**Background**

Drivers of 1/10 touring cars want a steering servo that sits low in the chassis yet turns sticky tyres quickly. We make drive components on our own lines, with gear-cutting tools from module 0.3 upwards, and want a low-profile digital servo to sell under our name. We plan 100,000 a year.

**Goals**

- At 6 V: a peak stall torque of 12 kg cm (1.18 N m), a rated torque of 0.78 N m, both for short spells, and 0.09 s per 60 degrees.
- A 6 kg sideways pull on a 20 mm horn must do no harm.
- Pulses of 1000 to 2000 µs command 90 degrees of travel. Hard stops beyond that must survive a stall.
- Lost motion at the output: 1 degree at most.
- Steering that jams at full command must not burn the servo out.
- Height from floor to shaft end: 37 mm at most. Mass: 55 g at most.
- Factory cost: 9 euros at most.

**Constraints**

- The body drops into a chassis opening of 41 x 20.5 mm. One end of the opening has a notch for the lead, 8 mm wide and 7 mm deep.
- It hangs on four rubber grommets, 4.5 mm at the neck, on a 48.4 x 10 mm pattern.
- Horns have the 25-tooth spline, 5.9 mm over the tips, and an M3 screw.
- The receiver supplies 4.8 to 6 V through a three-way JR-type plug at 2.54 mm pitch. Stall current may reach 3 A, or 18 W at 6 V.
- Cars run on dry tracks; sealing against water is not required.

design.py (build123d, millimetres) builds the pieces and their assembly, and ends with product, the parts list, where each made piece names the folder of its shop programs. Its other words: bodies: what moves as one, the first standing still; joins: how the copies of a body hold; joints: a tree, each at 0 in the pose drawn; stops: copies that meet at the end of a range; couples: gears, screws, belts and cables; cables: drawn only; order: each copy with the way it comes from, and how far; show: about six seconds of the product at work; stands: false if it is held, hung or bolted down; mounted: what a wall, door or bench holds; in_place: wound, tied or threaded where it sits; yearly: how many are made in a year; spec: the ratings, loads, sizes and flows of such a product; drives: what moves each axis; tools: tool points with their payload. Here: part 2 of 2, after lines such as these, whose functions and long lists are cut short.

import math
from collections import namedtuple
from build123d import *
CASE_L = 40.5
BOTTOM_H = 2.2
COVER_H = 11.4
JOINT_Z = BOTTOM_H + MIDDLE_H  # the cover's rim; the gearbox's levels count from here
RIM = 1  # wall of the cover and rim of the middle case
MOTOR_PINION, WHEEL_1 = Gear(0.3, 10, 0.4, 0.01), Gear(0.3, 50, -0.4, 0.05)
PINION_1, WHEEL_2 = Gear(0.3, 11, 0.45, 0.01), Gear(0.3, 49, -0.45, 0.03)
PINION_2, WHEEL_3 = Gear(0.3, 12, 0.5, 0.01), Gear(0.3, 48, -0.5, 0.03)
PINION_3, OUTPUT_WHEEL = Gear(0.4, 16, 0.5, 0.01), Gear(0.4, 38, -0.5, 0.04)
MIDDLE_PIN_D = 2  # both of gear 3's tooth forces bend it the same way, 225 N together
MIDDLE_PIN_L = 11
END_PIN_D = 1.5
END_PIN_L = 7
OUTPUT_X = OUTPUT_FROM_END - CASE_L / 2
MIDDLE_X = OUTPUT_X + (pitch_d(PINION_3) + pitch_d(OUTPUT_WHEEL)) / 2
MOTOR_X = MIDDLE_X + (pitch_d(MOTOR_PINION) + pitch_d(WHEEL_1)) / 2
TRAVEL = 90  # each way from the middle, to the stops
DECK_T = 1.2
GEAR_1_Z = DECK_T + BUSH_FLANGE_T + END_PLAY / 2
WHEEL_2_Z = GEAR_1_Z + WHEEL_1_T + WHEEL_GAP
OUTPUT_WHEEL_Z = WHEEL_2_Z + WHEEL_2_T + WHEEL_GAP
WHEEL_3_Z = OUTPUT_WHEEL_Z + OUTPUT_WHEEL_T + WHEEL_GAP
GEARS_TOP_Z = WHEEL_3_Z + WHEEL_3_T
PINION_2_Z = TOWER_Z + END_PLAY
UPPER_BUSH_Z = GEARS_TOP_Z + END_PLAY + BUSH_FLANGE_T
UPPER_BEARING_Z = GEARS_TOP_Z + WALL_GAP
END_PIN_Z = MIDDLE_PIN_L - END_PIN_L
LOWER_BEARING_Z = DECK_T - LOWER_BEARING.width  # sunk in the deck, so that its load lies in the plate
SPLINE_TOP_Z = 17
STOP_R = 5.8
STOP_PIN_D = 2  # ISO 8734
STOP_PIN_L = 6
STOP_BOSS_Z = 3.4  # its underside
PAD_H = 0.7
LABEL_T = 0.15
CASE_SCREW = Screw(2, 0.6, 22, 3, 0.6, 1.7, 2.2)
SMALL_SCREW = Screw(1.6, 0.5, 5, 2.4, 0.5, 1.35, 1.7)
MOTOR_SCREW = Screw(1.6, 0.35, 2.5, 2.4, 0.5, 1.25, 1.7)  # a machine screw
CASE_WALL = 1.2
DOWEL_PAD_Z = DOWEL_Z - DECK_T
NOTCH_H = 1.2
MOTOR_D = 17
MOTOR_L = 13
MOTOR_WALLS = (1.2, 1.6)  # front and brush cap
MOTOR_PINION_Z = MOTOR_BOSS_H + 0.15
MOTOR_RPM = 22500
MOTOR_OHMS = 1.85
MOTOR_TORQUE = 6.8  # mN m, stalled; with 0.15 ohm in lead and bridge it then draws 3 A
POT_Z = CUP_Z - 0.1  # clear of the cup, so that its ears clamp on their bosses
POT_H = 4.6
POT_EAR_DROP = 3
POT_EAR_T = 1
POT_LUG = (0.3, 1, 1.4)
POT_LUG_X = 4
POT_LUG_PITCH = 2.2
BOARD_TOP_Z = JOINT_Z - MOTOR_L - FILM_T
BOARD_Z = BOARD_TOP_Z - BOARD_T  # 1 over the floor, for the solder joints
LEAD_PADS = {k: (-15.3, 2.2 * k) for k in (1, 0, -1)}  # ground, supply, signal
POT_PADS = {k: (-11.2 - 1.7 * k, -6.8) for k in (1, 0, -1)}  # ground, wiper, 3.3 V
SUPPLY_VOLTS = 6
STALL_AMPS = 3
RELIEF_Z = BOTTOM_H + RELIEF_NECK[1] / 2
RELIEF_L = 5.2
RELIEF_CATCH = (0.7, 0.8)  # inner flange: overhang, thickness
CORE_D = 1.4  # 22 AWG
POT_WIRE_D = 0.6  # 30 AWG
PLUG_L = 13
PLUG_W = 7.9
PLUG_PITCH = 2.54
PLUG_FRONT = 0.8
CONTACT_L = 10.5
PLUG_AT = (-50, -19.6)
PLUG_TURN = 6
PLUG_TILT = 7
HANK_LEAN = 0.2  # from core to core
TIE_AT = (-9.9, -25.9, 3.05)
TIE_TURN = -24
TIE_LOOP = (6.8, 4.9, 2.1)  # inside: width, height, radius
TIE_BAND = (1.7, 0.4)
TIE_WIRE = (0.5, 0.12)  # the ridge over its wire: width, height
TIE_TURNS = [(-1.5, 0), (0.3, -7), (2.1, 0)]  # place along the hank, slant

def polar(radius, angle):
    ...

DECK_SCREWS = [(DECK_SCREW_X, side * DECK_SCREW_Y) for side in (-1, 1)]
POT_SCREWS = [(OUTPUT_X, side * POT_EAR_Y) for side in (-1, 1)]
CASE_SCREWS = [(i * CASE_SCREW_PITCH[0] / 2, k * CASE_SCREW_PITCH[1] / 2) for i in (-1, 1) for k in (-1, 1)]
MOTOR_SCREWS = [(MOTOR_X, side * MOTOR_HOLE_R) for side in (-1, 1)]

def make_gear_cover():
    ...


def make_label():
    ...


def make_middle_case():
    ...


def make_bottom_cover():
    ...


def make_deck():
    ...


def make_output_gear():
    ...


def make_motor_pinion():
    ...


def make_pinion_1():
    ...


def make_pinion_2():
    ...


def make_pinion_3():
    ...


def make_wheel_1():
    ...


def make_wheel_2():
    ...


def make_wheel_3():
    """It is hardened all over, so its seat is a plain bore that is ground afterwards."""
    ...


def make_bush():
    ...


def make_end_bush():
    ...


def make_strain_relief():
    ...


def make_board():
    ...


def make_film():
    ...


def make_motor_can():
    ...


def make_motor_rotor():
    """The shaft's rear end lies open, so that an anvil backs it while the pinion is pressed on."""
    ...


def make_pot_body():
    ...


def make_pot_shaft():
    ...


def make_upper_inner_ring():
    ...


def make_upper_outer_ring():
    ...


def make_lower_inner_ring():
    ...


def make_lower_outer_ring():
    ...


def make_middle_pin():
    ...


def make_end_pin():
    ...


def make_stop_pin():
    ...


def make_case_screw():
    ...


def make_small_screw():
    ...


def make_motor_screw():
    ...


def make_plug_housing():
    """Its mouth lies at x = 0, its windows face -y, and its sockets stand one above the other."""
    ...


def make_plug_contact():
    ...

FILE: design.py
def make_twist_tie():
    with BuildPart() as tie:
        for x, slant in TIE_TURNS:
            for wide, thick in (TIE_BAND, (TIE_WIRE[0], TIE_BAND[1] + TIE_WIRE[1])):
                with BuildSketch(Plane.YZ.offset(x).rotated((0, slant, 0))):
                    RectangleRounded(TIE_LOOP[0] + 2 * thick, TIE_LOOP[1] + 2 * thick, TIE_LOOP[2] + thick)
                    RectangleRounded(*TIE_LOOP, mode=Mode.SUBTRACT)
                extrude(amount=wide / 2, both=True)
    return tie.part


def meshed(gear, toward, mate, mate_turn):
    """The turn at which a gear meshes with a mate that lies toward that direction and is turned by mate_turn."""
    return (toward + 180 / gear.teeth + (toward + 180 - mate_turn) * mate.teeth / gear.teeth) % (360 / gear.teeth)


TURN_3 = meshed(PINION_3, 180, OUTPUT_WHEEL, 0)
TURN_2 = meshed(PINION_2, 180, WHEEL_3, TURN_3)
TURN_1 = meshed(PINION_1, 0, WHEEL_2, TURN_2)
TURN_MOTOR = meshed(MOTOR_PINION, 180, WHEEL_1, TURN_1)
FLIP = Rot(180, 0, 0)
PLUG_Z = polar(PLUG_W / 2, PLUG_TILT)[0] + polar(PLUG_L, PLUG_TILT)[1]
PLUG = Location((*PLUG_AT, PLUG_Z), (0, 0, PLUG_TURN)) * Rot(0, PLUG_TILT, 0)


def seated(x, z, turn=0, y=0):
    """A place in the gearbox."""
    return Location((x, y, JOINT_Z + z), (0, 0, turn))


if __name__ == "__main__":
    pin_bush, case_screw, small_screw, motor_screw, contact = make_bush(), make_case_screw(), make_small_screw(), make_motor_screw(), make_plug_contact()
    assembly = Compound(children=[
        Location((0, 0, BOTTOM_H)) * make_middle_case(),  # Middle case-1
        seated(0, 0) * make_gear_cover(),  # Gear cover-1
        Location((0, 0, 0)) * make_bottom_cover(),  # Bottom cover-1
        seated(0, 0) * make_deck(),  # Deck-1
        seated(0, COVER_H + PAD_H - LABEL_T) * make_label(),  # Label-1
        seated(OUTPUT_X, OUTPUT_WHEEL_Z) * make_output_gear(),  # Output gear-1
        seated(OUTPUT_X - STOP_R, STOP_BOSS_Z) * make_stop_pin(),  # Stop pin-1
        seated(OUTPUT_X, UPPER_BEARING_Z) * make_upper_inner_ring(),  # Upper inner ring-1
        seated(OUTPUT_X, UPPER_BEARING_Z) * make_upper_outer_ring(),  # Upper outer ring-1
        seated(OUTPUT_X, LOWER_BEARING_Z) * make_lower_inner_ring(),  # Lower inner ring-1
        seated(OUTPUT_X, LOWER_BEARING_Z) * make_lower_outer_ring(),  # Lower outer ring-1
        seated(MIDDLE_X, GEARS_TOP_Z, TURN_3) * FLIP * make_pinion_3(),  # Third pinion-1
        seated(MIDDLE_X, WHEEL_3_Z, TURN_3) * make_wheel_3(),  # Third wheel-1
        seated(MOTOR_X, PINION_2_Z, TURN_2) * make_pinion_2(),  # Second pinion-1
        seated(MOTOR_X, WHEEL_2_Z, TURN_2) * make_wheel_2(),  # Second wheel-1
        seated(MIDDLE_X, GEAR_1_Z, TURN_1) * make_pinion_1(),  # First pinion-1
        seated(MIDDLE_X, GEAR_1_Z, TURN_1) * make_wheel_1(),  # First wheel-1
        seated(MOTOR_X, MOTOR_PINION_Z, TURN_MOTOR) * make_motor_pinion(),  # Motor pinion-1
        seated(MIDDLE_X, 0) * make_middle_pin(),  # Middle pin-1
        seated(MOTOR_X, END_PIN_Z) * make_end_pin(),  # End pin-1
        seated(MIDDLE_X, DECK_T) * pin_bush,  # Bush-1
        seated(MIDDLE_X, UPPER_BUSH_Z) * FLIP * pin_bush,  # Bush-2
        seated(MOTOR_X, UPPER_BUSH_Z) * FLIP * make_end_bush(),  # End bush-1
        seated(MOTOR_X, 0) * make_motor_can(),  # Motor can-1
        seated(MOTOR_X, 0) * make_motor_rotor(),  # Motor rotor-1
        seated(OUTPUT_X, POT_Z) * make_pot_body(),  # Potentiometer body-1
        seated(OUTPUT_X, POT_Z) * make_pot_shaft(),  # Potentiometer shaft-1
        Location((0, 0, BOARD_Z)) * make_board(),  # Control board-1
        Location((MOTOR_X, 0, BOARD_TOP_Z)) * make_film(),  # Insulating film-1
        Location((-CASE_L / 2, 0, RELIEF_Z)) * make_strain_relief(),  # Strain relief-1
        *[Location((x, y, NOTCH_H)) * FLIP * case_screw for x, y in CASE_SCREWS],  # Case screw
        *[seated(x, DOWEL_PAD_Z, y=y) * FLIP * small_screw for x, y in DECK_SCREWS],  # Small screw
        *[seated(x, POT_Z - POT_EAR_DROP - POT_EAR_T, y=y) * FLIP * small_screw for x, y in POT_SCREWS],  # Small screw
        *[seated(x, DECK_T, y=y) * motor_screw for x, y in MOTOR_SCREWS],  # Motor screw
        PLUG * make_plug_housing(),  # Plug housing-1
        *[PLUG * Pos(PLUG_FRONT, 0, k * PLUG_PITCH) * contact for k in (1, 0, -1)],  # Plug contact
        Location(TIE_AT, (0, 0, TIE_TURN)) * make_twist_tie(),  # Twist tie-1
    ])


# The top core's way through the hank: out to the far fold, back to the near fold, out again inside the first, and on to the plug
HANK = [(-26.9, -2.6, 5.5), (-24.4, -8, 4.9), (-19.5, -14.4, 4.5), (-14, -19.8, 4.4), (-8.7, -23.8, 4.3), (-0.7, -26, 4.2), (5.4, -28, 4.2), (10.9, -31.5, 4.2), (13, -36, 4.2),
        (11.7, -40.4, 4.2), (8, -42.7, 4.2), (3.9, -41.5, 4.2), (-0.6, -36.5, 4.2), (-5.1, -31.2, 4.2), (-11.1, -27.7, 4.3), (-20.4, -26.9, 5.3), (-27.9, -27.8, 6.4), (-37.8, -29.9, 7.6),
        (-43.2, -30.2, 8.1), (-45.4, -27.3, 8.2), (-43.7, -23.2, 8.2), (-39.6, -21, 8.2), (-34.7, -21.3, 7.7), (-24.7, -22.9, 6.4), (-17.5, -23.8, 5.2), (-10.4, -26.4, 4.3), (-4.1, -30, 4.2),
        (0.7, -35.3, 4.2), (4.7, -39.7, 4.2), (7.8, -40.7, 4.2), (10.6, -39.1, 4.2), (11.2, -35.9, 4.2), (9.2, -32.8, 4.2), (4, -29.6, 4.2), (-2.3, -27.5, 4.2), (-9.5, -25.1, 4.3),
        (-16.1, -21.7, 4.3), (-24.3, -19.4, 4.3)]
CORES = {1: "#5c3638", 0: "#e8222c", -1: "#f88c24"}  # brown ground, red supply, orange signal
POT_WIRES = {1: "black", 0: "white", -1: "red"}
POT_LOOP = [(-6.9, 4.6), (-5, 5.7), (-3, 4.2), (-2.6, 0), (-3.2, -3.4), (-5.7, -5.2)]  # clear of the driver's way to the deck screws
POT_LOOP_Z = 5.4
POT_LOOP_PITCH = 0.7


def wire(d, colour, points, ends=None):
    """A wire on the fixed body that runs smoothly through these points."""
    points = [Vector(p) for p in points]
    ways = [(b - a).normalized() for a, b in zip(points, points[1:])]
    ways = [ends or ways[0], *[(a + b).normalized() for a, b in zip(ways, ways[1:])], ends or ways[-1]]
    return {"d": d, "finish": f"{colour} plastic", "through": [["case", list(p), list(way)] for p, way in zip(points, ways)]}


def lead_core(k):
    """From its pad, flat through the strain relief, twisted upright, round the hank and into its contact."""
    wall = -CASE_L / 2
    inside = [(*LEAD_PADS[k], BOARD_TOP_Z + CORE_D / 2), (wall + CASE_WALL + RELIEF_CATCH[1], k * CORE_D, RELIEF_Z), (wall, k * CORE_D, RELIEF_Z), (wall - RELIEF_L + RIM, k * CORE_D, RELIEF_Z), (wall - RELIEF_L, k * CORE_D, RELIEF_Z)]
    twist = [(wall - RELIEF_L - 2.7 + 0.8 * k, 1.3 + 0.9 * k, RELIEF_Z + 0.9 + 1.3 * k)]
    hank = [(x + (k - 1) * HANK_LEAN, y, z + (k - 1) * CORE_D) for x, y, z in HANK]
    plug = [(PLUG * Pos(x, 0, k * pitch)).position for x, pitch in ((PLUG_L + 5, CORE_D), (PLUG_L + 1, PLUG_PITCH), (PLUG_L, PLUG_PITCH), (PLUG_FRONT + CONTACT_L - 1, PLUG_PITCH))]
    return wire(CORE_D, CORES[k], inside + twist + hank + plug)


def pot_wire(k):
    """Down from its lug and round a slack loop, which lets the board be soldered outside the case."""
    lug = (OUTPUT_X + POT_LUG_X, k * POT_LUG_PITCH, JOINT_Z + POT_Z - POT_H - POT_LUG[2])
    z = POT_LOOP_Z + k * POT_LOOP_PITCH
    x, y = POT_PADS[k]
    bend = 3 * POT_WIRE_D
    start = [lug, (lug[0], lug[1] + bend / 4, z + bend / 3), (lug[0], lug[1] + bend, z)]
    end = [(x + bend, y, z), (x + bend / 4, y, z - bend / 3), (x, y, max(z - bend, BOARD_TOP_Z + POT_WIRE_D)), (x, y, BOARD_TOP_Z)]
    return wire(POT_WIRE_D, POT_WIRES[k], start + [(*place, z) for place in POT_LOOP] + end, (0, 0, -1))


def made(folder, material, finish, **more):
    return {"folder": folder, "material": material, "finish": finish, **more}


def bought(name, material, finish, grams, **more):
    return {"bought": name, "material": material, "finish": finish, "grams": grams, **more}


def thread(size, male, y, length):
    return {"male": male, "d": size.d, "pitch": size.pitch, "from": [0, y, 0], "to": [0, y, -length]}


def forming_screw(size, grams):
    name = f"thread-forming pan head screw for plastics {size.d} x {size.length}, head {size.head}, cross recess"
    return bought(name, "steel", "blackened steel", grams, threads=[{"male": True, "d": size.d, "pitch": -size.pitch, "from": [0, 0, 0], "to": [0, 0, -size.length]}])


def spindle(name, x, z, **more):
    return {"name": name, "type": "hinge", "on": "case", "moves": name, "at": [x, 0, JOINT_Z + z], "axis": [0, 0, 1], **more}


def stage(fast, slow, small, large, between):
    return {"follows": fast, "drive": slow, "ratio": -large.teeth / small.teeth, "between": between}


def put(*copies, way=1, travel=15):
    return {"put": list(copies), "from": [0, 0, way], "travel": travel}


NYLON, BRASS, CASE_ALLOY = "PA6-GF30", "brass C360", "aluminium 6063-T6"
GEAR_STEEL = "case-hardening steel 16MnCr5"
MOTOR = f"brushed DC servo motor {MOTOR_D} x {MOTOR_L}, iron core, {SUPPLY_VOLTS} V, {MOTOR_RPM} rpm, {MOTOR_OHMS} ohm, {MOTOR_TORQUE} mN m at {STALL_AMPS} A"
POT = "servo potentiometer 10 mm, 5k linear, 220 deg, slit and flatted 3 mm shaft"
MR106, MR95 = "open ball bearing MR106 6 x 10 x 2.5", "open ball bearing MR95 5 x 9 x 2.5"
JR_PLUG = "servo plug, JR type, 3 crimp sockets at 2.54 mm, 3 A"
MARKED_TORQUE = 1.18  # N m, 12 kg cm
BENCH_TORQUE = 0.78
HORN_R = 20
HORN_FORCE = round(1000 * MARKED_TORQUE / HORN_R)
HORN_Z = JOINT_Z + SPLINE_TOP_Z
RATIO = math.prod(large.teeth / small.teeth for small, large in ((MOTOR_PINION, WHEEL_1), (PINION_1, WHEEL_2), (PINION_2, WHEEL_3), (PINION_3, OUTPUT_WHEEL)))

product = {
    "name": "Low-profile digital RC servo, 12 kg cm",
    "yearly": 100000,
    "pieces": {
        "Middle case": made("middle_case", CASE_ALLOY, "#1c4fc4 anodised aluminium"),
        "Gear cover": made("gear_cover", NYLON, "#242427 plastic"),
        "Bottom cover": made("bottom_cover", NYLON, "#242427 plastic"),
        "Deck": made("deck", NYLON, "#242427 plastic"),
        "Label": made("label", "PET", "#4a80ee plastic"),
        "Output gear": made("output_gear", GEAR_STEEL, "nickel"),
        "Third pinion": made("pinion_3", GEAR_STEEL, "steel"),
        "Third wheel": made("wheel_3", GEAR_STEEL, "steel"),
        "Second pinion": made("pinion_2", GEAR_STEEL, "steel"),
        "Second wheel": made("wheel_2", GEAR_STEEL, "steel"),
        "First pinion": made("pinion_1", GEAR_STEEL, "steel"),
        "First wheel": made("wheel_1", BRASS, "brass"),
        "Motor pinion": made("motor_pinion", BRASS, "brass"),
        "Bush": made("bush", BRASS, "brass"),
        "End bush": made("end_bush", BRASS, "brass"),
        "Control board": made("control_board", "FR4", "green"),
        "Insulating film": made("film", "PET", "white plastic"),
        "Strain relief": made("strain_relief", "TPE", "black rubber"),
        "Stop pin": bought(f"hardened dowel pin {STOP_PIN_D} m6 x {STOP_PIN_L}, steel, ISO 8734", "bearing steel 100Cr6", "steel", 0.15),
        "Middle pin": bought(f"hardened ground steel pin {MIDDLE_PIN_D} x {MIDDLE_PIN_L}", "bearing steel 100Cr6", "steel", 0.27),
        "End pin": bought(f"hardened ground steel pin {END_PIN_D} x {END_PIN_L}", "bearing steel 100Cr6", "steel", 0.1),
        "Upper inner ring": bought(MR106, "bearing steel 100Cr6", "steel", 0.2),
        "Upper outer ring": bought(MR106, "bearing steel 100Cr6", "steel", 0.4),
        "Lower inner ring": bought(MR95, "bearing steel 100Cr6", "steel", 0.15),
        "Lower outer ring": bought(MR95, "bearing steel 100Cr6", "steel", 0.35),
        "Motor can": bought(MOTOR, "steel", "zinc steel", 9, threads=[thread(MOTOR_SCREW, False, y, MOTOR_WALLS[0]) for _, y in MOTOR_SCREWS]),
        "Motor rotor": bought(MOTOR, "steel", "steel", 4),
        "Potentiometer body": bought(POT, "PBT-GF30", "black plastic", 0.9),
        "Potentiometer shaft": bought(POT, "PBT-GF30", "black plastic", 0.15),
        "Case screw": forming_screw(CASE_SCREW, 0.45),
        "Small screw": forming_screw(SMALL_SCREW, 0.09),
        "Motor screw": bought(f"miniature pan head screw M{MOTOR_SCREW.d} x {MOTOR_SCREW.length}, head {MOTOR_SCREW.head}, cross recess, with locking patch", "steel", "blackened steel", 0.05,
                              threads=[thread(MOTOR_SCREW, True, 0, MOTOR_SCREW.length)]),
        "Plug housing": bought(JR_PLUG, "PBT-GF30", "#242427 plastic", 0.22),
        "Plug contact": bought(JR_PLUG, "phosphor bronze", "copper", 0.07),
        "Twist tie": bought("twist tie, plastic-coated wire, 70 long", "PVC", "white plastic", 0.1),
    },
    "bodies": {
        "case": ["Middle case-1"],
        "output": ["Output gear-1", "Stop pin-1", "Upper inner ring-1", "Lower inner ring-1", "Potentiometer shaft-1"],
        "gear 3": ["Third pinion-1", "Third wheel-1"],
        "gear 2": ["Second pinion-1", "Second wheel-1"],
        "gear 1": ["First pinion-1", "First wheel-1"],
        "rotor": ["Motor rotor-1", "Motor pinion-1"],
    },
    # The inner rings and the middle pin are push fits, shut in between deck and cover.
    # Teeth and pins are greased, and the motor lies in heat paste; neither is drawn
    "joins": [
        ["First pinion-1", "First wheel-1", "press"],
        ["Second pinion-1", "Second wheel-1", "press"],
        ["Third pinion-1", "Third wheel-1", "press"],
        ["Motor pinion-1", "Motor rotor-1", "press"],  # against an anvil under the shaft's open rear end
        ["Stop pin-1", "Output gear-1", "press"],
        ["Lower outer ring-1", "Deck-1", "press"],
        ["Upper outer ring-1", "Gear cover-1", "press"],
        ["Bush-1", "Deck-1", "press"],
        ["Bush-2", "Gear cover-1", "press"],
        ["End bush-1", "Gear cover-1", "press"],
        ["End pin-1", "Deck-1", "press"],
        ["Control board-1", "Motor can-1", "solder"],  # at the two insulated tags, which are drawn as part of the can
        ["Insulating film-1", "Control board-1", "glue"],
        ["Label-1", "Gear cover-1", "glue"],
    ],
    "joints": [
        spindle("output", OUTPUT_X, UPPER_BEARING_Z, range=[-TRAVEL, TRAVEL]),  # stop to stop; 1000 to 2000 us commands half of it
        spindle("gear 3", MIDDLE_X, WHEEL_3_Z),
        spindle("gear 2", MOTOR_X, WHEEL_3_Z),
        spindle("gear 1", MIDDLE_X, GEAR_1_Z),
        spindle("rotor", MOTOR_X, 0),
    ],
    "stops": [{"joint": "output", "at": end, "between": ["Stop pin-1", "Gear cover-1"]} for end in (-TRAVEL, TRAVEL)],
    "couples": [
        stage("gear 3", "output", PINION_3, OUTPUT_WHEEL, ["Third pinion-1", "Output gear-1"]),
        stage("gear 2", "gear 3", PINION_2, WHEEL_3, ["Second pinion-1", "Third wheel-1"]),
        stage("gear 1", "gear 2", PINION_1, WHEEL_2, ["First pinion-1", "Second wheel-1"]),
        stage("rotor", "gear 1", MOTOR_PINION, WHEEL_1, ["Motor pinion-1", "First wheel-1"]),
    ],
    # 6.8 mN m x 212 x 0.82 for meshes and pins gives the marked torque; 638 degrees a second is 60 in 0.094 s.
    # Both torques are stall figures for short spells; a servo has no continuous rating
    "drives": [{"joint": "output", "by": ["Motor can-1", "Motor rotor-1"], "rated": BENCH_TORQUE, "peak": MARKED_TORQUE, "speed": int(6 * MOTOR_RPM / RATIO), "brake": False}],
    # The tool point is the horn's outer hole, and the payload is its sideways pull at stall
    "tools": [{"on": "Output gear-1", "at": [OUTPUT_X, HORN_R, HORN_Z], "payload_kg": round(HORN_FORCE / 9.81)}],
    # Rails: 6 V, 3 A at stall, from the receiver through the plug and the red and brown cores (22 AWG) to J1;
    #   3.3 V, 5 mA, from low-dropout regulator U2 to the controller, the low-side gates and the potentiometer.
    # Motor: MOSFET bridge Q1 to Q4, 3 A; its two tags are soldered straight into the board at M1.
    #   After 2 s at full drive without movement the controller cuts the duty to 10% (pulses of 3 A, 1.7 W in the winding) until the output moves or the command changes.
    #   A watchdog resets a hung controller within 0.1 s; resistors at the gates keep the bridge off meanwhile, and the 2 s count is kept.
    # Potentiometer: three 30 AWG wires to RV1, the wiper to the controller's converter.
    # Command: the receiver's pulse, through the orange core and R1 (10 k, against 6 V pulses) to the controller's timer.
    # There is no brake, fan or stop button: taking the supply away stops the servo.
    "cables": [lead_core(k) for k in CORES] + [pot_wire(k) for k in CORES],
    "order": [
        put("Deck-1"),
        put("Bush-1", "End pin-1"),
        put("Lower inner ring-1", "Lower outer ring-1"),
        {"group": "gear 1", "steps": [put("First wheel-1"), put("First pinion-1")]},
        {"put": ["@gear 1"], "from": [0, -1, 0], "travel": 20},
        put("Middle pin-1"),
        {"group": "motor", "steps": [put("Motor can-1", "Motor rotor-1"), put("Motor pinion-1")]},
        put("@motor", way=-1),
        put("Motor screw-1", "Motor screw-2"),
        {"group": "gear 2", "steps": [put("Second wheel-1"), put("Second pinion-1")]},
        put("@gear 2"),
        {"group": "output", "steps": [put("Output gear-1"), put("Stop pin-1")]},
        put("@output"),
        {"group": "gear 3", "steps": [put("Third pinion-1"), put("Third wheel-1")]},
        put("@gear 3"),
        {"group": "cover", "steps": [put("Gear cover-1"), put("Bush-2", "End bush-1", way=-1), put("Upper inner ring-1", "Upper outer ring-1", way=-1)]},
        put("@cover", travel=20),
        put("Small screw-1", "Small screw-2", way=-1),
        put("Potentiometer body-1", "Potentiometer shaft-1", way=-1),  # it centres itself in the output gear before its screws go in
        put("Small screw-3", "Small screw-4", way=-1),
        put("Middle case-1", way=-1, travel=20),
        {"group": "board", "steps": [put("Control board-1"), put("Insulating film-1")]},
        put("@board", "Strain relief-1", way=-1),  # the lead is already threaded and soldered
        put("Bottom cover-1", way=-1),
        put("Case screw-1", "Case screw-2", "Case screw-3", "Case screw-4", way=-1, travel=25),
        put("Label-1"),
        put("Plug housing-1", "Plug contact-1", "Plug contact-2", "Plug contact-3"),  # it comes crimped on the lead, and in with it
        {"put": ["Twist tie-1"], "in_place": "wound"},
    ],
    "show": [
        {"move": {"output": TRAVEL / 2}, "seconds": 0.7},
        {"move": {"output": -TRAVEL / 2}, "seconds": 1},
        {"move": {"output": TRAVEL}, "seconds": 1.4},
        {"move": {"output": -TRAVEL}, "seconds": 1.9},
        {"move": {"output": 0}, "seconds": 1},
    ],
    "stands": False,
    "mounted": ["Gear cover-1"],  # in use it is screwed to a chassis by its ears
    "spec": {
        "grams": 45,
        "volts": SUPPLY_VOLTS,
        "watts": SUPPLY_VOLTS * STALL_AMPS,
        "loads": [{"joint": "output", "newton_metres": MARKED_TORQUE}, {"on": "Output gear-1", "newtons": HORN_FORCE, "way": [0, 1, 0], "at": [OUTPUT_X, 0, HORN_Z]}],
    },
}
